**Kick-off: six-axis arc-welding robot**

Our catalogue of welding cells needs its own floor-standing six-axis robot, delivered with wire feeder, torch and stand. The buyers are small steel fabricators who change jobs weekly and have no robot specialist. Plan on 400 a year.

**Work**
- Reach 1,810 mm from the vertical axis to the wrist centre.
- Payload 4 kg, torch and mount included, centred up to 250 mm from the wrist centre and 75 mm off the last axis.
- Travel: base ±150°, torch tilt ±120°, torch spin ±180°.
- Speed: at least 170°/s on the first three axes and 360°/s at the wrist.
- Repeatability ±0.1 mm, at 0 to 45 °C, among spatter and grinding dust.

**Welding**
- 1.2 mm wire at up to 18 m/min; 350 A at 60% duty.
- Welding current must not stray into the arm's bearings.
- The torch lead must not catch on fixtures. The shop must be able to renew it without opening a joint.

**Fits**
- The existing cabinet: 200 V three-phase, 3,950 W of rated motor power for the six axes.
- Existing tables: four M16 on a 300 mm square. The stand puts that face 500 mm above the floor, on a foot within 600 mm square.
- Complete mass no more than 350 kg, for the forklifts our customers own.

**Safety**
- If control is lost at full speed, the first three axes must stop mechanically, at the cost of cheap replaceable parts only.

**Cost**
- Factory cost below €15,000 with feeder, torch and stand. Tooling must pay back within two years at this volume.

Processes and suppliers are open.

## Design

**1. What the reach does to the shoulder**

The worst static case is the arm stretched level. I estimate 22 kg for the lower arm, 28 for elbow and feeder, 13 for the forearm, 3 for the wrist and 4 of payload, centred 0.38, 0.82, 1.33, 1.71 and 1.90 m from J2. That is 61 kg m, or about 600 N m.

The links are 160 mm of shoulder offset, 760 mm of lower arm, and a forearm 865 mm long set 210 mm above J3. √(865² + 210²) = 890, and the sum is 1,810 mm. With J4 directly on J3 the forearm would be simpler. But J3's motor shaft and gear would then cross the J4 axis. The offset keeps that axis free, so the wire runs straight from a feeder behind the elbow into J4.

The arm's links are A356-T6 castings. Iron is stiffer but weighs 2.7 times as much, and J2 has only 30% in hand. Base and turret hardly load the drives, so they are cast iron.

**2. Sharing 3,950 W among six axes**

| Axis | Motor | Ratio | Rated torque | Static need |
|---|---|---|---|---|
| J1 | 1,200 W | 121 | 367 N m | friction only |
| J2 | 1,600 W | 121 | 782 N m | 600 N m |
| J3 | 750 W | 126 | 257 N m | about 160 N m |
| J4 | 200 W | 79 | 33 N m | about 12 N m, plus the beam's offset |
| J5 | 100 W | 80 | 17 N m | about 12 N m |
| J6 | 100 W | 59 | 11 N m | 3 N m |

J1 to J3 have cycloidal reducers with their own main bearings. J4 to J6 have strain wave units with crossed roller bearings. J1's peak of 1,100 N m against about 90 kg m² gives 12 rad/s², so full speed takes 0.3 s.

**3. Keeping the torch lead from snagging**

A lead slung outside the forearm is cheap, but it catches on fixtures and swings with every wrist move. I run it along the J4 axis, through J4 and J6. It is 19 mm thick, and the boot at its torch end is 25 mm.

- J4 has a 55 mm bore. A stainless tube of 28 × 26 mm carries the lead. The wrist's wires use the 11 mm ring between it and a 50 mm sleeve. This reducer is made to order, which is a supply risk: price and delivery must first be settled with its maker.
- J6 has a 41 mm bore, lined down to 32 mm by the tool spindle.
- The forearm is a beam on one side only. A fork would enclose the lead. Here it lies open, in a leather wrap, and is held by pinched pins at both ends. The price is an overhung wrist, which tilts the J5 bearing: J4's peak torque alone is 92 N m, and the bearing is rated for 93.

**4. Wrist motors out of the way, with little play at the wire**

Motors at the wrist would widen it and load J2. Both stand in the beam, about 360 mm behind J5, and drive by belts. J6 needs mitre gears to get round the corner, and a spur pair to reach its hollow reducer. If the spur pair came last, its 0.12 mm of play at 22 mm radius would move the wire, 123 mm off the axis, by 0.67 mm. So the 30 to 1 strain wave unit comes last and cuts this to 0.02 mm.

**5. Cables through the other joints**

J1 has a hollow reducer with its motor beside it. A motor on the axis would save two gears but block the cables. An acetal tube with a dividing web keeps harness and welding supply apart, and loops in the base spread the turn. At J2 and J3 the motors lie on the axis, so the harness crosses outside in bowed conduits.

The welding supply is six leads of 16 mm². 350 A at 60% duty heats like 270 A, or 2.8 A/mm². The welding socket's plastic shell, a laminate sole under the feeder, the torch holder's plastic body and an insulator at the tool flange keep this current off the arm.

**6. Pushing soft wire**

The feeder rides on the elbow, so the torch lead is only about a metre long. Four geared rolls turn at 175 × 40/30 = 233 rpm; at 30 mm diameter that is 22 m/min. Each spring gives 73 N on a 64 mm lever against 22 mm at the roll, so about 212 N on the wire.

**7. Stops that give way before the castings**

Rigid stops would pass the whole blow to castings and reducers. Soft steel pins bend instead.

- **J1:** a 25 mm pin of S355 yields fully at 25³/6 × 355 = 924 N m. On a 45 mm lever that is 20.5 kN, against 6 kN from the drive's peak. The stretched arm brings about 520 J.
- **J2 forward:** a 25 mm pin of S235 on a 26 mm lever bends at 23.5 kN, or 2,800 N m about J2. The drive's peak is 1,960. That leaves 840 to stop a driven arm: even half the stretched arm's 420 J takes 0.25 rad, or 30 mm at the pin, more than its lever. Undriven, the arm puts 2,800 on the J1 bearing, rated for 2,450. So this pin and its place must be worked out anew, together with that bearing.
- **J3:** 16 mm pins on 14 mm levers bend at 11 kN, against 5.5 kN from the drive.
- **J2 backward:** a 40 × 25 mm urethane buffer on the turret.

**8. Tooling for 400 a year**

A steel die for each link would have only 800 robots to pay it back in two years. Sand patterns are cheap and allow cored hollow links; they ask for draft, 2.5 mm of stock on machined faces, and openings that hold the cores. Most covers are flat laser-cut sheet, which needs no tools.

**Making**
- Sand-cast and milled: base, turret, lifting eye, the arm's links, belt cover, feeder body.
- Milled from bar: torch bracket, feeder levers, knobs and guide blocks.
- Turned: tool spindle, shafts, stop pins and acetal liners; also the J1 and J6 gears and feed pinion, which are then hobbed and hardened.
- Laser-cut, some bent: covers, motor plates, tray, shield.
- Welded: the S235 stand, its top faced and drilled after welding.
- Bought: motors, reducers, belts, pulleys, bearings, feed rolls, feed motor, gas valve, connectors, torch neck and shock sensor.

**Assembly and service**
1. Fit the J1 reducer, centre gear and cable tube to the turret, then the base and J1 motor.
2. Add the J2 reducer, lower arm and J2 motor.
3. Bolt on the elbow with its J3 reducer; add the J3 motor and J4 drive.
4. Add forearm tube and beam, and lay the arm and wrist harnesses. Fit the J5 unit and the wrist, and slide the wrist motors to tension their belts.
5. Mount torch and feeder, thread the torch lead, close the covers, and clip the welding supply along the arm.
6. Wire the connector plate while it stands off the base, and screw it on last.
7. Lower the robot onto the anchored stand.

J1's grease is changed from the turret deck. A stop pin is drawn out by its M8 thread.

**Check against the brief**

| Target | Verdict |
|---|---|
| Reach 1,810 mm | Met: 1,810 |
| 4 kg at 250 and 75 mm | Met for static torque at every axis, with estimated masses; the J5 bearing in fast moves isn't shown: its whole moment must be summed, J4's peak capped to suit, and the result tested |
| Base ±150° | Met: ±170°, but with J1 past −120° the controller must keep the lower arm from leaning beyond 130°, where it meets the connectors |
| Tilt ±120° | Met: ±135°, or ±132° at some spin angles, where the torch yoke meets the beam |
| Spin ±180° | Met: ±205° |
| 170 and 360°/s | Met: at least 195 and 420 |
| ±0.1 mm | To be tested |
| 0 to 45 °C, spatter, grinding dust | To be tested |
| Wire 18 m/min | Met: 22 |
| 350 A at 60% | To be tested for heating |
| Current kept off the bearings | To be tested; insulated at the socket, feeder, torch holder and tool flange |
| Lead clear of fixtures | To be tested: it runs through J4 and J6, but lies open along the beam |
| Lead renewed without opening a joint | To be tested; the boot has 0.4 mm a side at the ends of its tube |
| 200 V, 3,950 W | Met: 3,950 W |
| M16 on 300 mm; 500 mm high | Met |
| Foot within 600 mm | Met: 500 |
| 350 kg | Met by estimate: 308 kg |
| Safe mechanical stops | Missed for J2 both ways; how far the J1 and J3 pins bend under a full blow is to be worked out, then tested |
| €15,000 and tooling payback | Not costed: parts, labour and patterns have to be priced |

**Weak spots, all still open**
- The J2 buffer holds the drive's peak. By estimate it absorbs the stretched arm only up to about 120°/s; a full-speed blow can damage the lower arm and the J1 and J2 bearings. Before release a bending pin must replace the buffer, and a stronger one than in the forward direction: here the drive's 1,960 N m and the level arm's 600 would leave only 240 of that pin's 2,800 to stop the arm. It also needs room to bend: the lower arm meets the cable box about 5° past its limit of −90°, and to stop the stretched arm's 420 J within that takes another 4,800 N m, nearly twice the J1 bearing's rating. So the limit must come forward, which the brief leaves free. How far, and the pin's size, lever and place, have to be worked out together with the load on the J1 bearing. The pin must pass a crash test at full speed with nothing else damaged. The model still has the buffer, not this pin.
- At J2's peak with the arm upright, the J1 bearing sees 1,960 + 28 rad/s² × 61 kg m × 0.285 m ≈ 2,450 N m, which is its whole rating. The arm's weight, 160 mm off the axis, can add about 110, so the controller must hold J2 to about 1,870 N m there; the model's drive still has 1,960.
- The J2 and J3 conduits bend tighter than usual at the ends of travel. They and the torch lead are wear parts, whose life at those bends has to be tested; if it is short, the conduits need wider bows.

design.py (build123d, millimetres) builds the pieces and their assembly, and ends with product, the parts list, where each made piece names the folder of its shop programs. Its other words: bodies: what moves as one, the first standing still; joins: how the copies of a body hold; joints: a tree, each at 0 in the pose drawn; couples: gears, screws, belts and cables; springs: their two ends; cables: drawn only; order: each copy with the way it comes from, and how far; show: about six seconds of the product at work; stands: false if it is held, hung or bolted down; mounted: what a wall, door or bench holds; slings: cloth or cord fast to two bodies; bends: pressed aside as the other moves; yearly: how many are made in a year; spec: the ratings, loads, sizes and flows of such a product; drives: what moves each axis; tools: tool points with their payload; harnesses: wires and cables with their ends, holds and runs, cut to length; tolerances: datums, sizes and fits that matter, by piece. Part 1 of 6:

FILE: design.py
"""Six-axis hollow-arm welding robot, 1810 reach, 4 kg, on its pedestal with wire feeder and torch."""
import math
from collections import defaultdict, namedtuple
from functools import cache

from build123d import *


# ---------------------------------------------------------------- Axes
PEDESTAL_H = 500
J2_X, J2_Z = 160, 430
LOWER_ARM = 760
ELBOW_OFFSET = 210
FOREARM = 865
TOOL_FACE = 120
POSE = {"J1": 90, "J2": 33, "J3": 10, "J4": -70, "J5": 11, "J6": 0}
RANGE = {"J1": (-170, 170), "J2": (-90, 155), "J3": (-170, 85), "J4": (-155, 155), "J5": (-135, 135), "J6": (-205, 205)}
TORCH_ROLL = -25  # the torch's bend against the J5 axis

BASE = Pos(0, 0, PEDESTAL_H)
TURRET = BASE * Rot(0, 0, POSE["J1"] - 90)
ARM = TURRET * Pos(J2_X, 0, J2_Z) * Rot(0, POSE["J2"], 0)
ELBOW = ARM * Pos(0, 0, LOWER_ARM) * Rot(0, POSE["J3"], 0)
FEEDER = ELBOW * Pos(0, 0, ELBOW_OFFSET)
FORE = FEEDER * Rot(POSE["J4"] + 90, 0, 0)
WRIST = FORE * Pos(FOREARM, 0, 0) * Rot(0, 0, POSE["J5"])
TOOL = WRIST * Rot(POSE["J6"] + TORCH_ROLL, 0, 0)

# ---------------------------------------------------------------- Shop standards and shared features
DRAFT = math.tan(math.radians(1.2))
STOCK = 2.5  # on the machined faces of castings
LEAD_IN = 0.5
PITCH = {3: 0.5, 4: 0.7, 5: 0.8, 6: 1, 8: 1.25, 10: 1.5, 16: 2}
CLEAR = {3: 3.4, 4: 4.5, 5: 5.5, 6: 6.6, 8: 9, 10: 11, 16: 18}
CAP_HEAD = {3: (5.5, 2.5), 4: (7, 3), 5: (8.5, 4), 6: (10, 5), 8: (13, 6), 10: (16, 8)}  # ISO 4762: head, key
UP = (Align.CENTER, Align.CENTER, Align.MIN)
DOWN = (Align.CENTER, Align.CENTER, Align.MAX)
CENTRE = [(0, 0)]

# A machined feature is open toward "way", lies at "level" on that axis, and at "spots" on the other two.
Flat = namedtuple("Flat", "way level spots height")  # a milled face between two corners, R10
Seat = namedtuple("Seat", "way level spots d height cored fit", defaults=(0, False))  # a round recess, from its floor
Holes = namedtuple("Holes", "way level spots d depth kind", defaults=("drill",))  # drill, tap or ream, from the mouth
Slot = namedtuple("Slot", "way level spots d height")  # a straight cut between two spots, from its floor
FLAT_CORNER = 10
# The encoders are set with a pin through a pair of reamed holes at J1 to J3, and by a pair of notches at J4 to J6
ZERO_PIN, ZERO_NOTCH, ZERO_AT = 6, (2, 1), {"J1": 0, "J2": -30, "J3": 75}  # notch: width, depth


def seat(way, level, spot=(0, 0)):
    """The place at a spot of a face, with its z along way."""
    axis, sign = "XYZ".index(way[1]), int(way[0] + "1")
    origin = [*spot[:axis], level, *spot[axis:]]
    return Location(Plane(origin, (0, 1, 0) if axis == 0 else (1, 0, 0), [sign * (k == axis) for k in range(3)]))


def circle(pcd, angles, centre=(0, 0)):
    """Spots on a bolt circle, at the given angles or evenly spaced."""
    angles = [360 * k / angles for k in range(angles)] if isinstance(angles, int) else angles
    return [(centre[0] + pcd / 2 * math.cos(math.radians(a)), centre[1] + pcd / 2 * math.sin(math.radians(a))) for a in angles]


def square(width, height, centre=(0, 0)):
    return [(centre[0] + u * width / 2, centre[1] + v * height / 2) for u, v in ((-1, -1), (1, -1), (1, 1), (-1, 1))]


def box(u0, v0, u1, v1, r):
    return [(u0, v0, r), (u1, v0, r), (u1, v1, r), (u0, v1, r)]


def mirrored(half):
    """An outline from its half below the first axis."""
    return [*half, *((u, -v, *rest) for u, v, *rest in reversed(half))]


def outline(corners, inset=0):
    """The face inside corners (u, v, radius), which run anticlockwise, less an inset all round."""
    bends = []
    for before, (u, v, r), after in zip([corners[-1], *corners], corners, [*corners[1:], corners[0]]):
        here = Vector(u, v)
        a, b = (here - Vector(before[:2])).normalized(), (Vector(after[:2]) - here).normalized()
        turn = math.atan2(a.cross(b).Z, a.dot(b))
        side, inward = math.copysign(1, turn), Vector(-a.Y - b.Y, a.X + b.X).normalized()
        here += inward * (inset / math.cos(turn / 2))
        r = max(r - side * inset, 1) if r else 0
        run = r * abs(math.tan(turn / 2))
        bends.append((here - a * run, here + inward * (side * r * (1 / math.cos(turn / 2) - 1)), here + b * run))
    edges = []
    for bend, following in zip(bends, [*bends[1:], bends[0]]):
        if (bend[0] - bend[2]).length > 1e-6:
            edges.append(Edge.make_three_point_arc(*bend))
        if (following[0] - bend[2]).length > 1e-6:
            edges.append(Edge.make_line(bend[2], following[0]))
    return Face(Wire(edges))


def drafted(plane, corners, up, down=0, edge=0, inset=0):
    """A cast block that narrows both ways from its parting plane, with rounded end edges."""
    levels = sorted({-down, 0, up})
    block = Solid.make_loft([plane.offset(h) * outline(corners, inset + abs(h) * DRAFT).outer_wire() for h in levels], ruled=True)
    rims = [e for e in block.edges() if any(h and abs(plane.to_local_coords(e @ 0.5).Z - h) < 1e-3 for h in levels)]
    return block.fillet(edge, rims) if edge else block


def prism(plane, corners, length, inset=0):
    return Solid.extrude(plane * outline(corners, inset), plane.z_dir * length)


def turned(profile, at=Location()):
    """A body of revolution about the z of a place, from corners (r, z) or (r, z, radius), anticlockwise."""
    return at * Solid.revolve(Plane.XZ * outline([(*p, 0)[:3] for p in profile]), 360, Axis.Z)


def barrel(profile, at):
    """A round casting that lies along x in the parting; its two ends lean for draft."""
    r, ends = max(p[0] for p in profile) + 5, [p[1] for p in profile]
    sides = drafted(Plane.XZ, box(min(ends) + 0.1, at.position.Z - r, max(ends) - 0.1, at.position.Z + r, 0), r, r)
    return (turned(profile, at * Rot(0, 0, 90)) & sides).solid()


def boss(at, d, height, edge=2):
    """A round cast boss."""
    return turned([(0, 0), (d / 2 + height * DRAFT, 0), (d / 2, height, edge), (0, height)], at)


def rod(at, d, length):
    return at * Solid.make_cylinder(d / 2, length)


def zero_notch(way, face, radii, angle, centre=(0, 0)):
    width, depth = ZERO_NOTCH
    return Slot(way, face - int(way[0] + "1") * depth, [circle(2 * r, [angle], centre)[0] for r in radii], width, depth)


def dowel_seats(way, face, spots, d=4.02, depth=5):
    """A hole for the first of two dowels, and for the second a short slot that points at it."""
    first, second = (Vector(s) for s in spots)
    ends = [tuple(second + (first - second).normalized() * play)[:2] for play in (-0.5, 0.5)]
    return [Holes(way, face, spots[:1], d, depth, "ream"), Slot(way, face - int(way[0] + "1") * depth, ends, d, depth)]


def machine(features, frame=Location()):
    """Cuts the features from the part that is being built."""
    for f in features:
        if isinstance(f, Flat):
            at = seat(f.way, f.level)
            a, b = (Plane(at).to_local_coords(seat(f.way, f.level, s).position) for s in f.spots)
            cutters = [prism(Plane(at), box(min(a.X, b.X), min(a.Y, b.Y), max(a.X, b.X), max(a.Y, b.Y), FLAT_CORNER), f.height)]
        elif isinstance(f, Slot):
            a, b = (seat(f.way, f.level, s).position for s in f.spots)
            cutters = [prism(Plane(a, b - a, Plane(seat(f.way, 0)).z_dir), box(-f.d / 2, -f.d / 2, (b - a).length + f.d / 2, f.d / 2, f.d / 2), f.height)]
        else:
            r = f.d / 2
            if isinstance(f, Seat):
                mouth = [(r, f.height - LEAD_IN), (r + LEAD_IN, f.height)] if f.fit else [(r, f.height)]
                profile = [(0, 0), (r, 0), *mouth, (0, f.height)]
            elif f.kind == "tap":
                core, floor = r - PITCH[f.d] / 2, -f.depth - 4 * PITCH[f.d]
                profile = [(0, floor), (core, floor), (core, -f.depth), (r, -f.depth), (r, 0), (0, 0)]
            else:
                profile = [(0, -f.depth), (r, -f.depth), (r, 0), (0, 0)]
            cutters = [turned(profile, seat(f.way, f.level, s)) for s in f.spots]
        add([frame * cutter for cutter in cutters], mode=Mode.SUBTRACT, clean=False)


def plain(holes):
    """Tapped holes as a bought unit has them: at the major diameter throughout."""
    return holes._replace(kind="drill")


def threads(*patterns):
    return [{"male": False, "d": h.d, "pitch": PITCH[h.d], "from": seat(h.way, h.level, s).position,
             "to": (seat(h.way, h.level, s) * Pos(0, 0, -h.depth)).position} for h in patterns if h.kind == "tap" for s in h.spots]


def gear_face(module, teeth, backlash):
    """Involute teeth of 20 degrees, one of them centred on x."""
    pitch = module * teeth / 2
    base, root, tip = pitch * math.cos(math.radians(20)), pitch - 1.25 * module, pitch + module
    involute = lambda r: math.tan(a := math.acos(min(base / r, 1))) - a
    half = lambda r: (math.pi * module / 2 - backlash) / (2 * pitch) + involute(pitch) - involute(r)
    polar = lambda r, a: Vector(r * math.cos(a), r * math.sin(a))
    radii = [max(base, root) + (tip - max(base, root)) * t for t in (0, 0.15, 0.4, 0.7, 1)]
    edges, step = [], 2 * math.pi / teeth
    for middle in (k * step for k in range(teeth)):
        for side in (-1, 1):
            edges.append(Edge.make_spline([polar(r, middle + side * half(r)) for r in radii]))
            if base > root:
                edges.append(Edge.make_line(polar(root, middle + side * half(base)), polar(base, middle + side * half(base))))
        edges.append(Edge.make_three_point_arc(*(polar(tip, middle + side * half(tip)) for side in (-1, 0, 1))))
        edges.append(Edge.make_three_point_arc(*(polar(root, middle + a) for a in (half(root), step / 2, step - half(root)))))
    return Face(Wire.combine(edges)[0])


def flat_plate(corners, thickness, spots, screw):
    """A cut plate with clearance holes."""
    with BuildPart() as plate:
        with BuildSketch():
            add(outline(corners))
            with Locations(spots):
                Circle(CLEAR[screw] / 2, mode=Mode.SUBTRACT)
        extrude(amount=thickness)
    return plate.part


def milled_bar(plane, corners, length, features):
    with BuildPart() as bar:
        add(prism(plane, corners, length))
        machine(features)
    return bar.part


def ring(bore, outside, width):
    with BuildPart() as part:
        Cylinder(outside / 2, width, align=UP)
        Hole(bore / 2)
    return part.part


# ---------------------------------------------------------------- Standard parts
@cache
def make_cap_screw(d, length):
    head, key = CAP_HEAD[d]
    with BuildPart() as screw:
        add(turned([(0, -length), (0.4 * d, -length), (d / 2, 0.1 * d - length), (d / 2, 0), (head / 2, 0), (head / 2, 0.9 * d), (head / 2 - 0.1 * d, d), (0, d)]))
        with BuildSketch(Plane.XY.offset(d)):
            RegularPolygon(key / 2, 6, major_radius=False)
        extrude(amount=-0.55 * d, mode=Mode.SUBTRACT)
    return screw.part


@cache
def make_button_screw(d, length):
    with BuildPart() as screw:
        add(turned([(0, -length), (d / 2, -length), (d / 2, 0), (0.95 * d, 0), (0.95 * d, 0.1 * d), (0.7 * d, 0.55 * d, 0.5 * d), (0, 0.55 * d)]))
        with BuildSketch(Plane.XY.offset(0.55 * d)):
            RegularPolygon(0.3 * d, 6, major_radius=False)
        extrude(amount=-0.35 * d, mode=Mode.SUBTRACT)
    return screw.part


@cache
def make_set_screw(d, length):
    with BuildPart() as screw:
        add(turned([(0, -length), (0.38 * d, -length), (d / 2, 0.12 * d - length), (d / 2, 0), (0, 0)]))
        with BuildSketch():
            RegularPolygon(d / 4, 6, major_radius=False)
        extrude(amount=-d / 2, mode=Mode.SUBTRACT)
    return screw.part


@cache
def make_base_bolt():
    with BuildPart() as bolt:
        with BuildSketch():
            RegularPolygon(12, 6, major_radius=False)
        extrude(amount=10)
        add(turned([(0, 0), (15, 0), (15, 8), (12, 10), (0, 10)]), mode=Mode.INTERSECT)
        Cylinder(8, 45, align=DOWN)
    return bolt.part


NUTS = {5: (8, 4.7), 6: (10, 5.2)}  # ISO 4032: across flats, height
Shoulder = namedtuple("Shoulder", "d length thread tip head high")  # ISO 7379


@cache
def make_nut(d):
    with BuildPart() as nut:
        with BuildSketch():
            RegularPolygon(NUTS[d][0] / 2, 6, major_radius=False)
            Circle(d / 2, mode=Mode.SUBTRACT)
        extrude(amount=NUTS[d][1])
    return nut.part


@cache
def make_shoulder_screw(s):
    """Its shoulder seats on z = 0."""
    r, top = s.d / 2 - 0.01, s.length + s.high
    with BuildPart() as screw:
        add(turned([(0, -s.tip), (s.thread / 2, -s.tip), (s.thread / 2, 0), (r, 0), (r, s.length), (s.head / 2, s.length), (s.head / 2, top, 0.6), (0, top)]))
        with BuildSketch(Plane.XY.offset(top)):
            RegularPolygon(s.d / 4, 6, major_radius=False)
        extrude(amount=-0.6 * s.high, mode=Mode.SUBTRACT)
    return screw.part


@cache
def make_dowel(d, length):
    with BuildPart() as pin:
        Cylinder(d / 2, length, align=UP)
        chamfer(pin.edges().filter_by(GeomType.CIRCLE), d / 10)
    return pin.part


O_CORD, O_GROOVE = 2, (1.6, 2.7)  # groove: depth, width


def make_o_ring(bore):
    """For a groove in a spigot that enters this bore."""
    with BuildPart() as seal:
        Torus(bore / 2 - O_GROOVE[0] + O_CORD / 2, O_CORD / 2)
    return seal.part


WASHERS = {5: (5.3, 10, 1), 6: (6.4, 12, 1.6), 8: (8.4, 16, 1.6), 10: (10.5, 20, 2)}  # ISO 7089
J2_BUFFER = (40, 25, 8, 10)  # diameter, height; the stud's thread and length
# The stops are met OVERRUN degrees or more past the controller's limits. At J1, J2 and J3 a sleeved pin of mild steel takes a crash by bending,
# which limits the force on the castings; it is then drawn out by its thread and renewed
OVERRUN = 0.5
StopPin = namedtuple("StopPin", "d socket proud sleeve cap")  # its length in and above the socket; the sleeve's outside and its end wall
J1_PIN, J2_PIN, J3_PIN = StopPin(25, 42, 65, 32, 0), StopPin(25, 42, 41, 32, 0), StopPin(16, 28, 26, 28, 4)
PIN_PLAY = 0.05  # for retaining compound


def make_stud_buffer(d, height, thread, stud):
    with BuildPart() as pad:
        Cylinder(d / 2, height, align=UP)
        fillet(pad.edges().sort_by(Axis.Z)[-1], 1)
        Cylinder(thread / 2, stud, align=DOWN)
    return pad.part


def stop_pin_outside(p):
    r = (p.d - PIN_PLAY) / 2
    return [(r - 1, -p.socket), (r, 1 - p.socket), (r, p.proud - 1), (r - 1, p.proud)]


def stop_pin_thread(p):
    return Holes("+Z", p.proud, CENTRE, 8, 12, "tap")


def make_stop_pin(p):
    with BuildPart() as pin:
        add(turned([(0, -p.socket), *stop_pin_outside(p), (0, p.proud)]))
        machine([stop_pin_thread(p)])
    return pin.part


def make_stop_sleeve(p):
    """Its bore is 1 under the pin, on which it is stretched."""
    with BuildPart() as sleeve:
        Cylinder(p.sleeve / 2, p.proud + p.cap, align=UP)
        fillet(sleeve.edges().sort_by(Axis.Z)[-1], 2)
        with Locations(seat("-Z", 0)):
            CounterBoreHole(6.5, (p.d - 1) / 2, p.proud)
    return sleeve.part


@cache
def make_grease_nipple():
    with BuildPart() as nipple:
        with BuildSketch():
            RegularPolygon(3.5, 6, major_radius=False)
        extrude(amount=3)
        add(turned([(0, -5.5), (3, -5.5), (3, 3), (2.2, 5), (3.25, 7.5, 1), (2, 10), (0, 10)]))
        Hole(0.75)
    return nipple.part


CLIP_BAND, CLIP_WALL, CLIP_REACH = 12, 2, 9  # reach: from the bundle's side to the screw


@cache
def make_clip(d):
    """A lined P-clip: the screw on z, the bundle along y."""
    with BuildPart() as clip:
        with BuildSketch(Plane.XZ):
            with Locations((d / 2 + CLIP_REACH, d / 2 + CLIP_WALL)):
                Circle(d / 2 + CLIP_WALL - 0.1)
            with Locations((-6, 0)):
                Rectangle(d / 2 + CLIP_REACH + 5, CLIP_WALL, align=Align.MIN)
            with Locations((d / 2 + CLIP_REACH, d / 2 + CLIP_WALL)):
                Circle(d / 2, mode=Mode.SUBTRACT)
        extrude(amount=CLIP_BAND / 2, both=True)
        Hole(CLEAR[5] / 2)
    return clip.part


# ---------------------------------------------------------------- Servo motors
# The flange's face lies on z = 0, the shaft points to -z and the sockets to +x. stator, brake, cap: where each part ends.
Motor = namedtuple("Motor", "size flange stator brake cap pilot pcd screw shaft reach watts torque holds grams power signal")
J1_MOTOR = Motor(100, 10, 108, 140, 168, 95, 115, 8, 19, 45, 1200, 3.8, 8, 5600, "M23", "M12 8")
J2_MOTOR = Motor(130, 12, 112, 150, 180, 110, 145, 8, 22, 50, 1600, 7.6, 14, 9200, "M23", "M12 8")
J3_MOTOR = Motor(80, 8, 80, 110, 134, 70, 90, 5, 19, 35, 750, 2.4, 3.8, 3100, "M17", "M12 8")
J4_MOTOR = Motor(60, 7, 52, 76, 94, 50, 70, 4, 11, 28, 200, 0.64, 1.3, 1200, "M17", "M12 8")
WRIST_MOTOR = Motor(60, 7, 36, 57, 72, 50, 70, 4, 8, 27, 100, 0.32, 0.4, 800, "Micro-Fit 2x3", "JST GH 7")
SOCKET_H, PILOT_H = 6, 3
KEY_W, KEY_H = 6, 2.5  # DIN 6885 key, proud of the larger shafts
FLAT_DEPTH = 0.5  # on shafts that a set screw holds
CORNERS = (45, 135, 225, 315)
TERMINAL_BOX = [(2, -70, 3), (42, -70, 3), (42, -42, 8), (64, -42, 3), (64, 20, 3), (2, 20, 3)]  # of the J2 motor; a driver passes through its notch


def motor_holes(m):
    tapped = m is WRIST_MOTOR
    return Holes("-Z", 0, circle(m.pcd, CORNERS), m.screw if tapped else CLEAR[m.screw], m.flange, "tap" if tapped else "drill")


def shaft_thread(m):
    return Holes("-Z", -m.reach, CENTRE if m.shaft > 12 else [], 6, 16, "tap")


def motor_section(m):
    """Square, with a channel at each corner for the screws; the largest frame has eight sides."""
    if m is J2_MOTOR:
        return [(*corner, 5) for corner in circle((m.size - 12) / math.cos(math.pi / 8), [22.5 + 45 * k for k in range(8)])]
    side, notch = m.size / 2, m.pcd / math.sqrt(8) - m.screw - 1
    corner = [Vector(side, notch), Vector(notch, notch), Vector(notch, side)]
    return [(*tuple(p.rotate(Axis.Z, a))[:2], r) for a in range(0, 360, 90) for p, r in zip(corner, (3, m.screw, 3))]


def encoder_radius(m):
    return 0.4 * min(m.size, 100)


def motor_sockets(m):
    """The mouths of the power and the encoder socket."""
    return seat("+X", m.size / 2 + SOCKET_H, (0, m.stator - 0.17 * m.size)), seat("+X", encoder_radius(m) + SOCKET_H, (0, (m.brake + m.cap) / 2))


@cache
def make_motor_stator(m):
    with BuildPart() as stator:
        extrude(outline(box(-m.size / 2, -m.size / 2, m.size / 2, m.size / 2, 24 if m is J2_MOTOR else m.screw)), m.flange)
        extrude(outline(motor_section(m)), m.stator)
        Cylinder(m.pilot / 2 - 0.01, PILOT_H, align=DOWN)
        with Locations(motor_sockets(m)[0]):
            Box(0.26 * m.size, 0.26 * m.size, SOCKET_H + 8, align=DOWN)
        with Locations((0, 0, m.flange)):
            Cylinder(0.28 * m.size + 0.5, m.stator - 2 * m.flange, align=UP, mode=Mode.SUBTRACT)
        Hole(m.shaft / 2 + 0.02)
        machine([plain(motor_holes(m))])
    return stator.part


@cache
def make_motor_rotor(m):
    with BuildPart() as rotor:
        add(rod(Pos(0, 0, -m.reach), m.shaft, m.reach + m.brake + 5))
        add(rod(Pos(0, 0, m.flange + 0.3), 0.56 * m.size, m.stator - 2 * m.flange - 0.6))  # magnets
        add(rod(Pos(0, 0, m.stator + 1), 0.5 * m.size, 3))  # brake disc
        add(rod(Pos(0, 0, m.brake + 4), 0.45 * m.size, 1))  # code disc
        if m.shaft > 12:
            with Locations((m.shaft / 2, 0, 2 - m.reach)):
                Box(2 * KEY_H, KEY_W, 22, align=UP)
            machine([plain(shaft_thread(m))])
        else:
            with Locations((m.shaft / 2, 0, -m.reach)):
                Box(2 * FLAT_DEPTH, m.shaft, m.reach - 5, align=UP, mode=Mode.SUBTRACT)
    return rotor.part


@cache
def make_motor_brake(m):
    with BuildPart() as brake:
        add(prism(Plane.XY.offset(m.stator), motor_section(m), m.brake - m.stator, 13 if m is J2_MOTOR else 0.5))
        if m is J2_MOTOR:
            add(prism(Plane.XY.offset(m.stator), TERMINAL_BOX, m.brake - m.stator))
        with Locations(seat("-Z", m.stator)):
            CounterBoreHole(m.shaft / 2 + 0.5, 0.25 * m.size + 1, 5)
    return brake.part


@cache
def make_motor_encoder(m):
    r = encoder_radius(m)
    with BuildPart() as cap:
        add(turned([(0, m.brake + 8), (0.75 * r, m.brake + 8), (0.75 * r, m.brake), (r, m.brake), (r, m.cap, 8), (0, m.cap)]))
        with Locations(motor_sockets(m)[1]):
            Box(0.22 * m.size, 0.65 * (m.cap - m.brake), SOCKET_H + 3, align=DOWN)
    return cap.part


# ---------------------------------------------------------------- Reducers
# J2 and J3 run in grease, held in by the lip seal, the spigot's O-ring and flange sealant under the motor and the output
# J1 stands upright, so it has a lip seal at each end, an O-ring at each end of the cable tube, and flange sealant round the carrier's pilot and under the motor
# The case's flange seats on z = 0, its spigot lies below, and the output's face is at z = face.
Reducer = namedtuple("Reducer", "flange thick pcd screw count spigot depth top output face out_pcd out_screw out_angles bore ratio")
HUB_BOLTS = tuple(a for a in range(0, 360, 30) if a % 180 != 90)
J1_UNIT = Reducer(250, 22, 232, 10, 12, 210, 26, 36, 186, 44, 166, 10, tuple(a for a in range(0, 360, 30) if a != 90), 72, 36.75)
J2_UNIT = Reducer(189, 20, 175, 8, 16, 160, 30, 28, 140, 36, 110, 10, HUB_BOLTS, 37, 121)
J3_UNIT = Reducer(159, 16, 146, 6, 16, 132, 26, 26, 112, 34, 86, 8, HUB_BOLTS, 31, 126)
# J5 is a flat unit of the usual hollow series. That series' bores (29 in size 25, 36 in size 32) don't pass the torch cable, so J6 is a size 25 of the
# large-bore series (FBS-2UH type), and J4 is that series' size 32 gear set, which its maker builds to order into a case with a larger bearing.
J4_UNIT = Reducer(156, 9, 144, 5, 12, 130, 30, 16, 118, 22, 104, 5, (18, 54, 90, 126, 162, 234, 270, 306), 55, 50)
J5_UNIT = Reducer(96, 4, 87, 3, 12, 78, 12, 7, 66, 9, 54, 4, (52, 103, 154, 206, 257, 308), 21, 50)
J6_UNIT = Reducer(93, 10, 85, 3, 12, 78, 25, 16, 64, 18, 58, 3, tuple(range(0, 360, 45)), 41, 30)
PILOT_PLAY = 0.06  # of a reducer in its H8 seat
MAIN_BEARING = (12, 11)  # outside diameter beyond the output's, width
LIP_SEAL = 6
SPIGOT_RING_Z = -8
J1_INPUT_FLANGE = (96, 38, 46)  # diameter, from, to
CENTRE_GEAR_THREADS = Holes("+Z", J1_INPUT_FLANGE[2], circle(84, 6), 5, 8, "tap")
CABLE_TUBE_THREADS = Holes("-Z", -J1_UNIT.depth, circle(84, CORNERS), 5, 12, "tap")
# Its grease is changed from the deck: the new goes down through the carrier to the lower bearing, and drives the old across the unit,
# up the far side and through the gear room to the outlet screw
J1_FEED, J1_RETURN = (62, 55), (-58, -21)
J1_CHANNELS = [hole for (x, y), z, way in ((J1_FEED, -5, "+X"), (J1_RETURN, 15, "-X")) for hole in (
    Holes("+Z", J1_UNIT.face, [(x, y)], 5, J1_UNIT.face - z + 3), Holes(way, math.copysign(J1_UNIT.output / 2, x), [(y, z)], 4, J1_UNIT.output / 2 - abs(x)))]


def case_holes(u):
    tapped, angles = u is J1_UNIT, [360 * (k + 0.5 * (u is J6_UNIT)) / u.count for k in range(u.count)]
    return Holes("-Z", 0, circle(u.pcd, angles), u.screw if tapped else CLEAR[u.screw], u.thick, "tap" if tapped else "drill")


def output_holes(u):
    if u is J1_UNIT:  # bolted through from below
        return Holes("-Z", -u.depth, circle(u.out_pcd, u.out_angles), CLEAR[u.out_screw], u.depth + u.face)
    return Holes("+Z", u.face, circle(u.out_pcd, u.out_angles), u.out_screw, 2.5 * u.out_screw, "tap")


def bearing_levels(u):
    return (LIP_SEAL + 2 if u is J1_UNIT else 3) - u.depth, u.top - LIP_SEAL - 2 - MAIN_BEARING[1]


def lip_seals(u):
    """Their places; each lip points into the grease."""
    upper = Pos(0, 0, u.top - LIP_SEAL)
    return [upper, seat("-Z", LIP_SEAL - u.depth)] if u is J1_UNIT else [upper]


@cache
def make_main_bearing(u):
    return ring(u.output - MAIN_BEARING[0] + 4, u.output + MAIN_BEARING[0], MAIN_BEARING[1])


def make_lip_seal(u):
    with BuildPart() as seal:
        r, lip = u.output / 2, (u.output - PILOT_PLAY) / 2
        add(turned([(lip, 0), (r + 1.5, 0), (r + 2, 4), (r + 4.5, 4), (r + 4.5, 0), (r + LIP_SEAL, 0), (r + LIP_SEAL, LIP_SEAL), (r + 1, LIP_SEAL), (lip, 1.5)]))
    return seal.part


def reducer_case(u):
    """The outside of a reducer's fixed part."""
    r = (u.spigot - PILOT_PLAY) / 2
    return turned([(0, -u.depth), (r - 1, -u.depth), (r, 1 - u.depth), (r, 0), (u.flange / 2, 0), (u.flange / 2, u.thick), (r, u.thick), (r, u.top), (0, u.top)])


def make_cycloidal_case(u):
    with BuildPart() as case:
        add(reducer_case(u))
        Hole(u.output / 2 + 0.5)
        add([Pos(0, 0, z) * make_main_bearing(u) for z in bearing_levels(u)], mode=Mode.SUBTRACT)
        add([rod(at, u.output + 2 * LIP_SEAL, LIP_SEAL) for at in lip_seals(u)], mode=Mode.SUBTRACT)
        if u is not J1_UNIT:
            add(Pos(0, 0, SPIGOT_RING_Z - O_GROOVE[1] / 2) * ring(u.spigot - 2 * O_GROOVE[0], u.spigot + 2, O_GROOVE[1]), mode=Mode.SUBTRACT)
        machine([plain(case_holes(u))])
    return case.part


def make_cycloidal_carrier(u):
    r = (u.output - PILOT_PLAY) / 2
    with BuildPart() as carrier:
        add(turned([(u.bore / 2, -u.depth), (r, -u.depth), (r, u.face - 1), (r - 1, u.face), (u.bore / 2, u.face)]))
        add([Pos(0, 0, z - 0.03) * ring(u.output - MAIN_BEARING[0] + 3.94, u.flange, MAIN_BEARING[1] + 0.06) for z in bearing_levels(u)], mode=Mode.SUBTRACT)
        machine([plain(output_holes(u))])
        if u is J1_UNIT:
            machine([Seat("+Z", J1_INPUT_FLANGE[1] - 0.3, CENTRE, J1_INPUT_FLANGE[0] + 1, 10), plain(CABLE_TUBE_THREADS), *J1_CHANNELS])
    return carrier.part


def make_j1_reducer_input():
    d, low, high = J1_INPUT_FLANGE
    r = J1_UNIT.bore / 2 - 0.03
    with BuildPart() as sleeve:
        add(turned([(31, -10), (r, -10), (r, low), (d / 2, low), (d / 2, high), (34.99, high), (34.99, high + 6), (31, high + 6)]))
        machine([plain(CENTRE_GEAR_THREADS)])
    return sleeve.part


INPUT_GEAR, INPUT_WEB = (8, 100), 12  # from and to, measured from the motor's face; web under the draw screw


def make_input_gear(u, m):
    with BuildPart() as gear:
        add(rod(seat("-Z", -INPUT_GEAR[0]), u.bore - 1, INPUT_GEAR[1] - INPUT_GEAR[0]))
        chamfer(gear.edges().filter_by(GeomType.CIRCLE), 1)
        Cylinder(m.shaft / 2 + 0.005, m.reach, align=DOWN, mode=Mode.SUBTRACT)
        with Locations((m.shaft / 2, 0, 0)):
            Box(2 * KEY_H + 0.6, KEY_W + 0.02, m.reach, align=DOWN, mode=Mode.SUBTRACT)
        with Locations(seat("-Z", -INPUT_GEAR[1])):
            CounterBoreHole(CLEAR[6] / 2, 6, INPUT_GEAR[1] - m.reach - INPUT_WEB)
    return gear.part


WAVE_TAIL = {J4_UNIT: (70, 6), J5_UNIT: (41, 3), J6_UNIT: (50, 2)}  # the input's end: diameter, length past the case
WAVE_RECESS = {J4_UNIT: (68, 3), J5_UNIT: (32, 2), J6_UNIT: (52, 2)}  # the pilot in the output's face


def input_holes(u):
    d, length = WAVE_TAIL[u]
    return Holes("-Z", -u.depth - length, [] if u is J6_UNIT else circle((d + u.bore) / 2, 4), 3, 7, "tap")


def make_wave_case(u):
    with BuildPart() as case:
        add(reducer_case(u))
        with Locations((0, 0, u.top)):
            CounterBoreHole(WAVE_TAIL[u][0] / 2 + 0.05, u.output / 2 + 0.05, u.top + 3.3)
        machine([case_holes(u)])
    return case.part


def make_wave_output(u):
    with BuildPart() as output:
        add(rod(Pos(0, 0, -3), u.output - PILOT_PLAY, u.face + 3))
        chamfer(output.edges().sort_by(Axis.Z)[-1], LEAD_IN)
        with Locations((0, 0, u.face)):
            CounterBoreHole(u.bore / 2 + 3.05, WAVE_RECESS[u][0] / 2, WAVE_RECESS[u][1])
        machine([plain(output_holes(u))])
    return output.part


def make_wave_generator(u):
    end, r, top = input_holes(u).level, u.bore / 2, u.face - WAVE_RECESS[u][1] - 1
    with BuildPart() as shaft:
        add(turned([(r, end), (WAVE_TAIL[u][0] / 2, end), (WAVE_TAIL[u][0] / 2, -3.3), (r + 3, -3.3), (r + 3, top), (r, top)]))
        machine([plain(input_holes(u))])
    return shaft.part


# ---------------------------------------------------------------- Toothed belts, HTD 3M
Belt = namedtuple("Belt", "teeth width driven driver")
J4_BELT, J5_BELT, J6_BELT = Belt(144, 9, 76, 48), Belt(282, 6, 48, 30), Belt(270, 6, 24, 30)
BELT_PITCH, BELT_BACK, BELT_LAND, BELT_TOOTH = 3, 0.8, 0.38, 1.15
PULLEY_FLANGE, PULLEY_PLAY = 1, 1.5


def pitch_radius(teeth):
    return teeth * BELT_PITCH / (2 * math.pi)


def belt_centres(b):
    r1, r2 = pitch_radius(b.driven), pitch_radius(b.driver)
    free = b.teeth * BELT_PITCH - math.pi * (r1 + r2)
    return (free + math.sqrt(free ** 2 - 8 * (r1 - r2) ** 2)) / 4


def pulley_width(b):
    return b.width + PULLEY_PLAY + 2 * PULLEY_FLANGE


def belt_point(b, s, h):
    """The point s along the belt, clockwise from the top of the driven pulley, and h outside the pitch line."""
    r1, r2, c = pitch_radius(b.driven), pitch_radius(b.driver), belt_centres(b)
    lean = math.asin((r1 - r2) / c)
    run, wrap = c * math.cos(lean), r2 * (math.pi - 2 * lean)
    turn = math.pi / 2 - lean - min(max(s - run, 0), wrap) / r2 - max(s - 2 * run - wrap, 0) / r1
    x, r, along = (0, r1, s) if s < run else (c, r2, max(s - run - wrap, 0)) if s < 2 * run + wrap else (0, r1, 0)
    return Vector(x + (r + h) * math.cos(turn) + along * math.sin(turn), (r + h) * math.sin(turn) - along * math.cos(turn))


def pulley_turns(b):
    """The angles at which the driven and the driving pulley mesh with the belt."""
    on_driver = belt_point(b, BELT_PITCH * (belt_centres(b) // BELT_PITCH + 2), 0) - Vector(belt_centres(b), 0)
    return [math.degrees(math.atan2(p.Y, p.X)) for p in (belt_point(b, 0, 0), on_driver)]


def make_belt(b):
    length, c = b.teeth * BELT_PITCH, belt_centres(b)
    tooth = [(-0.95, 0), (-0.5, BELT_TOOTH), (0.5, BELT_TOOTH), (0.95, 0)]
    r1, r2 = pitch_radius(b.driven) + BELT_BACK, pitch_radius(b.driver) + BELT_BACK
    top = belt_point(b, 0, BELT_BACK)
    far = Vector(c, 0) + top * (r2 / r1)
    with BuildPart() as belt:
        with BuildLine() as back:
            Line(top, far)
            ThreePointArc(far, (c + r2, 0), (far.X, -far.Y))
            Line((far.X, -far.Y), (top.X, -top.Y))
            ThreePointArc((top.X, -top.Y), (-r1, 0), top)
        teeth = Wire.make_polygon([belt_point(b, (k * BELT_PITCH + u) % length, -BELT_LAND - h) for k in range(b.teeth) for u, h in tooth])
        extrude(Pos(0, 0, -b.width / 2) * Face(back.wire(), [teeth]), b.width, dir=(0, 0, 1), clean=False)
    return belt.part


def pulley_thread(b, teeth, bore):
    rim = pitch_radius(teeth) - BELT_LAND
    return Holes("+X", rim, CENTRE, 3, rim - bore / 2 + 0.3, "tap")


PULLEY_WEB, PULLEY_PILOT = 5, 2


def make_pulley(b, teeth, bore, unit=None, hub=0, flanges=2):
    """Centred on its belt. It has a set screw, or is piloted on a wave generator above it and screwed to it.

    With one flange, it slides into its belt from above.
    """
    rim, half = pitch_radius(teeth) - BELT_LAND, pulley_width(b) / 2
    groove = [(-1.05, 0), (-0.65, 1.3), (0.65, 1.3), (1.05, 0)]
    with BuildPart() as pulley:
        with BuildSketch():
            Polygon([Vector(rim - h, 0).rotate(Axis.Z, 360 * (k + u / BELT_PITCH) / teeth) for k in range(teeth) for u, h in groove], align=None)
        extrude(amount=half - PULLEY_FLANGE, both=True)
        add([rod(Pos(0, 0, z), 2 * rim + 4, PULLEY_FLANGE) for z in (half - PULLEY_FLANGE, -half)[:flanges]])
        if unit:
            add(rod(Pos(0, 0, half), WAVE_TAIL[unit][0] + 4, hub + PULLEY_PILOT))
        elif hub:
            add(rod(Pos(0, 0, half), bore + 2, hub))
        Hole(bore / 2 + 0.005)
        if unit:
            spots = input_holes(unit).spots
            machine([Seat("+Z", half + hub, CENTRE, WAVE_TAIL[unit][0] + 0.02, PULLEY_PILOT), Holes("-Z", -half, spots, CLEAR[3], 2 * half + hub)])
            if not hub:
                machine([Seat("-Z", half - PULLEY_WEB, spots, 6, 2 * half - PULLEY_WEB)])
        else:
            machine([plain(pulley_thread(b, teeth, bore))])
    return pulley.part


# ---------------------------------------------------------------- Pedestal
BASE_BOLTS = square(300, 300)
PLATE_T, TOP_T = 20, 18  # the top is faced, tapped and reamed after welding
BASE_DOWEL, BASE_DOWELS = (10, 24), [(-155, -115), (155, 115)]
PEDESTAL_TOP = box(-178, -178, 178, 178, 10)
PEDESTAL_FOOT, ANCHORS = box(-250, -250, 250, 250, 20), square(420, 420)
COLUMN, COLUMN_WALL, COLUMN_R = 250, 8, 16
COLUMN_H = PEDESTAL_H - PLATE_T - TOP_T
PEDESTAL_VENT, PLATE_EDGE = 40, 1
PEDESTAL_FEATURES = [Flat("+Z", TOP_T, [(-190, -190), (190, 190)], PLATE_T - TOP_T), Holes("+Z", TOP_T, BASE_BOLTS, 16, TOP_T, "tap"),
                     Holes("+Z", TOP_T, BASE_DOWELS, 9.98, 13, "ream")]


def pedestal_blank():
    with BuildPart() as blank:
        extrude(outline(PEDESTAL_TOP), PLATE_T)
        Hole(PEDESTAL_VENT / 2)
    return blank.part


def make_pedestal_top():
    with BuildPart() as top:
        add(pedestal_blank())
        machine(PEDESTAL_FEATURES)
        chamfer([e for k in (0, -1) for e in top.faces().sort_by(Axis.Z)[k].outer_wire().edges()], PLATE_EDGE)
    return top.part


def make_pedestal_column():
    with BuildPart() as column:
        with BuildSketch():
            RectangleRounded(COLUMN, COLUMN, COLUMN_R)
            RectangleRounded(COLUMN - 2 * COLUMN_WALL, COLUMN - 2 * COLUMN_WALL, COLUMN_R - COLUMN_WALL, mode=Mode.SUBTRACT)
        extrude(amount=COLUMN_H)
    return column.part


def make_pedestal_foot():
    with BuildPart() as foot:
        add(flat_plate(PEDESTAL_FOOT, PLATE_T, ANCHORS, 16))
        chamfer(foot.faces().sort_by(Axis.Z)[-1].outer_wire().edges(), PLATE_EDGE)
    return foot.part


# ---------------------------------------------------------------- Base
FOOT, FOOT_T = 350, 24
DRUM_R, DRUM_H, DRUM_WALL = 164, 177, 13
J1_SEAT, J1_LEDGE = 140, 120
CONNECTOR_BOX, CONNECTOR_NECK = (124, 388, 146), (106, 262)  # half width, the rear face's middle, height; half width, end
PANEL_LEAN, CONNECTOR_Z = 16, 80
PANEL_TILT = Pos(0, CONNECTOR_BOX[1], CONNECTOR_BOX[2] / 2) * Rot(PANEL_LEAN, 0, 0) * Pos(0, -CONNECTOR_BOX[1], -CONNECTOR_BOX[2] / 2)
CONNECTOR_SCREWS = [(x, z) for x in (-114, -22, 114) for z in (8, 142)]
J1_STOP_R, J1_STOP_WELL = 186, 42
J1_STOP_BOSS, J1_STOP_FOOT = box(-36, 151, 36, 222, 14), 82  # it hangs under the connector box's roof
J1_SOCKET = Holes("+Z", CONNECTOR_BOX[2] - 10, [(0, J1_STOP_R)], J1_PIN.d, J1_PIN.socket, "ream")
J1_ZERO = (312, 130)  # the pin's circle, and its angle on the turret
BASE_CLIPS = Holes("-Z", 62, [(-38, 122), (38, 122)], 5, 12, "tap")
BASE_EARTH = BASE_CLIPS._replace(spots=[(86, 96)])
CONNECTOR_THREADS = Holes("+Y", CONNECTOR_BOX[1], CONNECTOR_SCREWS, 5, 12, "tap")
J1_CASE_HOLES = Holes("-Z", J1_LEDGE, circle(J1_UNIT.pcd, J1_UNIT.count), CLEAR[10], J1_SEAT - J1_LEDGE + STOCK)
BASE_FEATURES = [
    Flat("-Z", 0, [(-190, -190), (190, CONNECTOR_BOX[1] + 35)], STOCK + 1),
    Flat("-Z", 7, [(-102, -190), (102, -100)], 7),  # drain
    Seat("-Z", J1_LEDGE, J1_CASE_HOLES.spots, 19, STOCK + 1),
    Seat("-Z", BASE_CLIPS.level, BASE_CLIPS.spots + BASE_EARTH.spots, 24, STOCK + 1),
    Flat("-Z", 18, [(-FOOT / 2 - 22, -45), (0.6 - FOOT / 2, 45)], 22),  # where the gate was
    J1_CASE_HOLES, BASE_CLIPS, BASE_EARTH, Holes("-Z", 0, BASE_BOLTS, CLEAR[16], FOOT_T), Holes("-Z", 0, BASE_DOWELS, 10.03, 14, "ream"),
    Seat("+Z", J1_SEAT, CENTRE, J1_UNIT.flange + 6, STOCK + 1, J1_UNIT.spigot - 2 * STOCK),
    Seat("+Z", J1_LEDGE - 4, CENTRE, J1_UNIT.spigot, J1_SEAT - J1_LEDGE + 4, J1_UNIT.spigot - 2 * STOCK, True),
    Seat("+Z", FOOT_T - 1, BASE_BOLTS, 36, 3),
    Seat("+Z", J1_SOCKET.level, J1_SOCKET.spots, J1_STOP_WELL, 11), J1_SOCKET,
    Holes("+Z", DRUM_H, circle(J1_ZERO[0], [J1_ZERO[1] + ZERO_AT["J1"] - 90]), ZERO_PIN, 12, "ream"),
]
PANEL_FEATURES = [Flat("+Y", CONNECTOR_BOX[1], [(-134, -12), (134, 158)], STOCK + 1), CONNECTOR_THREADS]


@cache
def base_body():
    half, rear, height = CONNECTOR_BOX
    parting = Plane.XY.offset(-STOCK)
    with BuildPart() as body:
        add(drafted(parting, box(-FOOT / 2, -FOOT / 2, FOOT / 2, FOOT / 2, 16), FOOT_T + STOCK, edge=3))
        add(turned([(0, 10), (DRUM_R + 8, 10), (DRUM_R + 8, FOOT_T - 1), (DRUM_R + 2, FOOT_T + 3, 6), (DRUM_R - 1, DRUM_H, 3), (0, DRUM_H)]))
        add(drafted(parting, box(-CONNECTOR_NECK[0], 60, CONNECTOR_NECK[0], CONNECTOR_NECK[1] + 20, 8), height + STOCK, edge=4))
        outer = drafted(parting, box(-half - 2, CONNECTOR_NECK[1], half + 2, rear + 50, 6), height + STOCK, edge=3)
        add(outer.split(Plane(PANEL_TILT * seat("-Y", rear + STOCK))))
        add(drafted(Plane.XY.offset(10), box(140, -18, 174, 18, 5), 158, edge=3))  # rib
    return body.part


@cache
def base_core():
    (half, rear, height), (narrow, step) = CONNECTOR_BOX, CONNECTOR_NECK
    r, neck = DRUM_R - DRUM_WALL, J1_UNIT.spigot / 2 - STOCK
    low, high = J1_LEDGE - STOCK, J1_SEAT + STOCK
    with BuildPart() as core:
        add(turned([(0, -30), (r - 1, -30), (r, -STOCK), (r, low, 8), (neck, low), (neck, high), (r, high, 8), (r - 2, DRUM_H + 25), (0, DRUM_H + 25)]))
        add(prism(Plane.XZ.offset(-60), box(12 - narrow, 15, narrow - 12, 100, 10), -130))
        add(prism(Plane.XZ.offset(-172), box(13 - narrow, 16, narrow - 13, height - 15, 10), 150 - step))
        add(prism(Plane.XZ.offset(-step - 16), box(17 - half, 16, half - 17, height - 15, 10), step - rear - 30))
        for x, y in BASE_CLIPS.spots + BASE_EARTH.spots:
            add(prism(Plane.XY.offset(BASE_CLIPS.level - STOCK), box(x - 8, y - 8, x + 8, y + 8, 5), 70), mode=Mode.SUBTRACT)
        add(prism(Plane.XY.offset(J1_STOP_FOOT), J1_STOP_BOSS, height - J1_STOP_FOOT), mode=Mode.SUBTRACT)
    return core.part


def make_base():
    with BuildPart() as base:
        add(base_body())
        add(base_core(), mode=Mode.SUBTRACT)
        machine(BASE_FEATURES)
        machine(PANEL_FEATURES, PANEL_TILT)
    return base.part


PANEL_T = 5
PANEL = box(-121, 0, 121, 148, 6)
HOOD_SPOTS, HOOD_CUTOUT, HOOD_SCREWS = [(82, CONNECTOR_Z), (24, CONNECTOR_Z)], (35, 82), (32, 103)  # size 16B housings
WELD_SOCKET, GAS_INLET, FEEDER_SOCKET = (-45, 48), (-84, 48), (-62, 104)
PANEL_HOLES = {WELD_SOCKET: 30, GAS_INLET: 12, FEEDER_SOCKET: 20}
SOCKET_KEY, SOCKET_CONTACT_D, FITTING_REAR = (5, 2.5), 20, -16  # the welding socket's key: width, height
TANG_THREAD = Holes("-Y", -6, [(0, -33)], 8, 12, "tap")  # for the lug of the welding leads
PANEL_EARTH = Holes("+Z", PANEL_T, [(-18, 118)], 5, PANEL_T, "tap")
HOOD_THREADS = Holes("+Z", PANEL_T, [s for spot in HOOD_SPOTS for s in square(*HOOD_SCREWS, spot)], 4, PANEL_T, "tap")


def make_connector_plate():
    with BuildPart() as plate:
        add(flat_plate(PANEL, PANEL_T, CONNECTOR_SCREWS, 5))
        with BuildSketch():
            with Locations(HOOD_SPOTS):
                RectangleRounded(*HOOD_CUTOUT, 3)
            for spot, d in PANEL_HOLES.items():
                with Locations(spot):
                    Circle(d / 2 + 0.2)
            with Locations(WELD_SOCKET):
                RectangleRounded(PANEL_HOLES[WELD_SOCKET] + 2 * SOCKET_KEY[1] + 2, SOCKET_KEY[0] + 0.4, 1)
        extrude(amount=PANEL_T, mode=Mode.SUBTRACT)
        machine([HOOD_THREADS, PANEL_EARTH])
    return plate.part


HOUSING_FLANGE, HOUSING_H, INSERT_DEPTH, HOOD_H = 5, 28, 12, 104
HOOD_ENTRY, GLAND_THREAD = seat("+Y", 47, (0, 76)), (32, 1.5, 12)  # diameter, pitch, length
LATCH_PINS, LATCH_D, LATCH_BARB = [(-24, HOUSING_H + 10), (24, HOUSING_H + 10)], 7, 0.4

@cache
def make_bulkhead_socket():
    with BuildPart() as socket:
        extrude(outline(box(-22, -57, 22, 57, 5)), HOUSING_FLANGE)
        extrude(outline(box(-21, -46, 21, 46, 5)), HOUSING_H)
        Box(HOOD_CUTOUT[0] - 1, HOOD_CUTOUT[1] - 4, INSERT_DEPTH, align=DOWN)
        with Locations(square(*HOOD_SCREWS)):
            Hole(CLEAR[4] / 2)
        with BuildSketch(Plane.YZ.offset(-24.5), Plane.YZ.offset(22)):  # locking levers, shut on the hood's pins
            with Locations([(y, z - 12) for y, z in LATCH_PINS]):
                RectangleRounded(13, 34, 3)
            with Locations(LATCH_PINS):
                Circle(LATCH_D / 2 + 0.05, mode=Mode.SUBTRACT)
                Rectangle(LATCH_D - 2 * LATCH_BARB, 34, mode=Mode.SUBTRACT)
        extrude(amount=2.5)
        add([rod(seat("+X", -25, (y, 15)), LATCH_D, 50) for y, _ in LATCH_PINS])
    return socket.part


@cache
def make_hood():
    """The control cable's plug, with its entry pointing to +y; the cable belongs to the cabinet."""
    with BuildPart() as hood:
        add(prism(Plane.YZ.offset(-21.5), [(-47, HOUSING_H, 0), (47, HOUSING_H, 0), (47, HOOD_H - 4, 3), (24, HOOD_H, 10), (-47, HOOD_H, 6)], 43))
        fillet([e for e in hood.edges() if abs(e.center().X) > 21 and e.center().Z > HOUSING_H + 1], 3)
        add([rod(seat("+X", -25, pin), LATCH_D, 50) for pin in LATCH_PINS])
        add(rod(HOOD_ENTRY * Pos(0, 0, -20), GLAND_THREAD[0], 20), mode=Mode.SUBTRACT)
    return hood.part


@cache
def make_hood_gland():
    """With its sleeve against kinking."""
    r, length = GLAND_THREAD[0] / 2, GLAND_THREAD[2]
    with BuildPart() as gland:
        with BuildSketch(Plane.XY, Plane.XY.offset(12)):
            RegularPolygon(18, 6, major_radius=False)
        extrude(amount=8)
        add(turned([(0, -length), (r, -length), (r, 20), (17.5, 20), (17.5, 36, 4), (15, 40), (13, 96, 1), (0, 96)]))
        Hole(10.5)
    return gland.part


def make_panel_fitting(d):
    """A bulkhead socket or coupling, with a thread of d through the panel."""
    with BuildPart() as fitting:
        add(turned([(0, FITTING_REAR), (d / 2, FITTING_REAR), (d / 2, 0), (d / 2 + 4, 0), (d / 2 + 4, 4), (d / 2 + 1, 4), (d / 2 + 1, 18), (d / 4, 18), (d / 4, 2), (0, 2)]))
    return fitting.part


def make_welding_socket():
    """The insulating shell; its two keys take the twist of the plug."""
    d = PANEL_HOLES[WELD_SOCKET]
    with BuildPart() as shell:
        add(make_panel_fitting(d))
        Box(d + 2 * SOCKET_KEY[1], SOCKET_KEY[0], PANEL_T - 1, align=DOWN)
        Hole(SOCKET_CONTACT_D / 2)
        add(make_welding_contact(), mode=Mode.SUBTRACT)
    return shell.part


@cache
def make_welding_contact():
    """It is moulded into the shell by its hexagon"""
    with BuildPart() as contact:
        add(turned([(0, FITTING_REAR), (SOCKET_CONTACT_D / 2, FITTING_REAR), (SOCKET_CONTACT_D / 2, 12), (6.5, 12), (6.5, -10), (0, -10)]))  # for a 13 mm plug, IEC 60974-12
        with BuildSketch():
            RegularPolygon(SOCKET_CONTACT_D / 2 + 1, 6, major_radius=False)
            Circle(6.5, mode=Mode.SUBTRACT)
        extrude(amount=5)
        add(prism(Plane.XY.offset(FITTING_REAR), box(-8, TANG_THREAD.level, 8, -TANG_THREAD.level, 1), -26))
        machine([plain(TANG_THREAD)])
    return contact.part


def make_panel_nut(d):
    with BuildPart() as nut:
        with BuildSketch():
            RegularPolygon(d / 2 + 3, 6, major_radius=False)
            Circle(d / 2, mode=Mode.SUBTRACT)
        extrude(amount=5)
    return nut.part


# ---------------------------------------------------------------- J1 gears and cable tube
J1_MODULE, CENTRE_TEETH, J1_PINION_TEETH, BACKLASH = 1.5, 92, 28, 0.06
J1_MOTOR_SPOT = (0, J1_MODULE * (CENTRE_TEETH + J1_PINION_TEETH) / 2)
J1_MOTOR_Z = 232
GEAR_FACE = 14
CENTRE_GEAR_R, J1_PINION_R = J1_MODULE * (CENTRE_TEETH + 2) / 2, J1_MODULE * (J1_PINION_TEETH + 2) / 2
# A turned piece is given by its outside and its bore, both as (r, z) with z rising.
CENTRE_GEAR = [(CENTRE_GEAR_R, 0), (CENTRE_GEAR_R, GEAR_FACE)], [(35.5, 0), (35, 0.5), (35, GEAR_FACE)]
CENTRE_GEAR_WEB = 9
CENTRE_GEAR_FEATURES = [Seat("+Z", CENTRE_GEAR_WEB, CENTRE_GEAR_THREADS.spots, 10, GEAR_FACE - CENTRE_GEAR_WEB),
                        Holes("+Z", CENTRE_GEAR_WEB, CENTRE_GEAR_THREADS.spots, CLEAR[5], CENTRE_GEAR_WEB)]
J1_PINION = [(J1_PINION_R, 0), (J1_PINION_R, 16), (18, 16), (18, 29.5), (17.5, 30)], [(9.5, 0), (9.5, 29.5), (10, 30)]
J1_PINION_THREAD = Holes("+X", 18, [(0, 22)], 5, 8, "tap")
KEYWAY_TOP = J1_MOTOR.shaft / 2 + KEY_H + 0.3
TUBE_OD, TUBE_FLANGE = 60, 6
TUBE_RINGS = {"Tube foot O-ring": (J1_UNIT.bore, 6), "Tube O-ring": (TUBE_OD, 96)}  # the bore that it seals, and its height
CABLE_TUBE = ([(48, -TUBE_FLANGE), (48, 0), (35.9, 0), (35.9, 11), (35, 13), (29.9, 13), (29.9, 105), (29.3, 107)],
              [(35, -TUBE_FLANGE), (31.8, -4), (28.6, -1), (0, -1), (0, 107)])  # bell-mouthed for the cables
# A web parts the bore, so that the arm's bundle and the welding bundle each have a passage of their own.
TUBE_BORE, TUBE_DIVIDER, DIVIDER_ANGLE, TUBE_EDGE = 53, 4, 95, 1.5  # it is turned so that they don't cross with J1 at 0


def lathed(piece):
    outside, bore = piece
    return turned([*outside, *reversed(bore)])


def toothed(module, teeth, low, high):
    """What a hob takes from a blank between two heights."""
    return rod(Pos(0, 0, low), module * (teeth + 3), high - low).cut(Solid.extrude(Pos(0, 0, low) * gear_face(module, teeth, BACKLASH), (0, 0, high - low)))


def make_centre_gear():
    with BuildPart() as gear:
        add(lathed(CENTRE_GEAR))
        add(toothed(J1_MODULE, CENTRE_TEETH, 0, GEAR_FACE), mode=Mode.SUBTRACT)
        machine(CENTRE_GEAR_FEATURES)
    return gear.part


def make_j1_pinion():
    with BuildPart() as pinion:
        add(lathed(J1_PINION))
        add(toothed(J1_MODULE, J1_PINION_TEETH, 0, GEAR_FACE + 2), mode=Mode.SUBTRACT)
        Box(KEYWAY_TOP, KEY_W, 30, align=(Align.MIN, Align.CENTER, Align.MIN), mode=Mode.SUBTRACT)
        machine([J1_PINION_THREAD])
    return pinion.part


def tube_passages():
    with BuildSketch() as passages:
        Circle(TUBE_BORE / 2)
        Rectangle(TUBE_DIVIDER, TUBE_OD, mode=Mode.SUBTRACT)
        fillet(passages.vertices().filter_by_position(Axis.X, -TUBE_DIVIDER, TUBE_DIVIDER), FLAT_CORNER + 0.5)
    return [Rot(0, 0, DIVIDER_ANGLE) * face for face in passages.faces()]


def make_cable_tube():
    with BuildPart() as tube:
        add(lathed(CABLE_TUBE))
        extrude(tube_passages(), 110, both=True, mode=Mode.SUBTRACT)
        chamfer([e for f in tube.faces().filter_by(Plane.XY) if len(f.inner_wires()) == 2 for w in f.inner_wires() for e in w.edges()], TUBE_EDGE)
        add([Pos(0, 0, z - O_GROOVE[1] / 2) * ring(d - 2 * O_GROOVE[0], d + 2, O_GROOVE[1]) for d, z in TUBE_RINGS.values()], mode=Mode.SUBTRACT)
        with Locations(CABLE_TUBE_THREADS.spots):
            Hole(CLEAR[5] / 2)
    return tube.part


# ---------------------------------------------------------------- Turret
J2 = [(J2_X, J2_Z)]
DECK_LOW, DECK_PARTING, DECK_TOP = 180, 212, 218
J1_FACE = J1_SEAT + J1_UNIT.face
J2_SEAT, J2_MOTOR_Y, SHOULDER_R, SHOULDER_BACK_R = -72, 12, 98, 82
UPRIGHT = [(58, 205, 4), (182, 205, 4), (184, 248, 90), (250, 396, 4), (160, 440, 4), (66, 410, 4), (58, 340, 60)]
UPRIGHT_Y = -60
UPRIGHT_POCKET = [(80, 234, 10), (160, 234, 10), (168, 270, 14), (150, 318, 10), (80, 318, 10)]
SIDE_Y = -205  # the cable box's open side
CABLE_BOX = [(-124, SIDE_Y - STOCK - 2, 6), (112, SIDE_Y - STOCK - 2, 6), (112, -96, 12), (-124, -96, 6)]
SIDE_PLATE = [(-122, 216, 5), (108, 216, 5), (108, 274, 8), (60, 299, 20), (12, 298, 60), (-50, 284, 80), (-122, 284, 8)]
SIDE_THREADS = Holes("-Y", SIDE_Y, [(-114, 275), (-114, 225), (36, 290), (100, 223), (101, 252)], 5, 12, "tap")
BATTERY_BOX, LID_Z = [(-196, -45, 70), (-128, -150, 20), (-72, -150, 8), (-72, 72, 14), (-178, 72, 50)], 276
LID = [(-192, -43, 66), (-140, -122, 16), (-77, -122, 12), (-77, 68, 12), (-175, 68, 46)]
LID_THREADS = Holes("+Z", LID_Z, [(-136, -112), (-86, -112), (-86, 59), (-152, 55), (-182, -28)], 5, 12, "tap")
BATTERY_WELL = [(-174, -40, 20), (-136, -100, 10), (-92, -100, 8), (-92, 46, 8), (-163, 46, 16)]
BOARD_AT, BOARD_HOLES = (-124, -42), square(42, 52)
BOARD_THREADS = Holes("+Z", 232, [(BOARD_AT[0] + x, BOARD_AT[1] + y) for x, y in BOARD_HOLES], 4, 9, "tap")
BATTERY_THREADS = Holes("+Z", 232, [(-150, 22), (-104, 22)], 4, 9, "tap")
DECK_CLIPS = Holes("+Z", 244, [(8, -58), (21, -75)], 5, 12, "tap")
MOTOR_CLIP = Holes("+Z", DECK_TOP, [(96, 40)], 5, 12, "tap")
BOX_CLIP, BOX_CLIP_AT = Holes("+Z", 0, CENTRE, 5, 12, "tap"), Pos(84, -130, 256) * Rot(0, 0, 55) * Rot(-30, 0, 0)  # it aims the conduit up and outward
FRONT_CLIP = Holes("+X", 109, [(-190, 238)], 5, 16, "tap")
TURRET_EARTH = Holes("+Z", DECK_TOP - 1, [(124, 74)], 5, 12, "tap")
# Leaning back, the lower arm meets a buffer on the cable box. Leaning forward, a dog on its inner face meets a pin in the upright
J2_BUFFER_THREAD = Holes("+Z", 285, [(-33, -130)], J2_BUFFER[2], J2_BUFFER[3] + 2, "tap")
J2_BUFFER_POST = 30  # it carries the buffer through the cable box down to the deck
J2_STOP_R, J2_STOP_ANGLE = 118, -76
J2_SOCKET = Holes("-Y", UPRIGHT_Y + 2, circle(2 * J2_STOP_R, [J2_STOP_ANGLE], J2[0]), J2_PIN.d, J2_PIN.socket, "ream")
ZERO_LUG = (-88, -66)  # on the lower arm
J2_ZERO = Holes("-Y", UPRIGHT_Y, [tuple(Vector(J2[0]) + Vector(ZERO_LUG).rotate(Axis.Z, -ZERO_AT["J2"]))[:2]], ZERO_PIN, 12, "ream")
J2_CASE_THREADS = Holes("-Y", J2_SEAT, circle(J2_UNIT.pcd, J2_UNIT.count, J2[0]), 8, 18, "tap")
J1_MOTOR_THREADS = Holes("+Z", J1_MOTOR_Z, circle(J1_MOTOR.pcd, CORNERS, J1_MOTOR_SPOT), 8, 18, "tap")
J2_MOTOR_THREADS = Holes("+Y", J2_MOTOR_Y, circle(J2_MOTOR.pcd, CORNERS, J2[0]), 8, 16, "tap")
LIFTING_THREADS = Holes("+Y", J2_MOTOR_Y, [(70, 288), (110, 288)], 10, 24, "tap")
J1_GREASE = Holes("+Z", DECK_TOP - 1, [J1_FEED], 6, 16, "tap")
J1_GREASE_WAY = Holes("-Z", J1_FACE, [J1_FEED], 5, 16)
J1_VENT = J1_GREASE._replace(spots=[(-44, -40)])  # a screw comes out here while grease is pumped in
J2_VENT = Holes("+Y", J2_MOTOR_Y, [(J2_X, J2_Z + 74)], 6, 12, "tap")
J2_GREASE = Holes("+X", J2_X + SHOULDER_R - 2, [(-30, J2_Z)], 6, 8, "tap")
FOOT_THREAD = Holes("-Y", -61, [(163, 213.5)], 6, 14, "tap")  # for a user's fitting, plugged by a screw
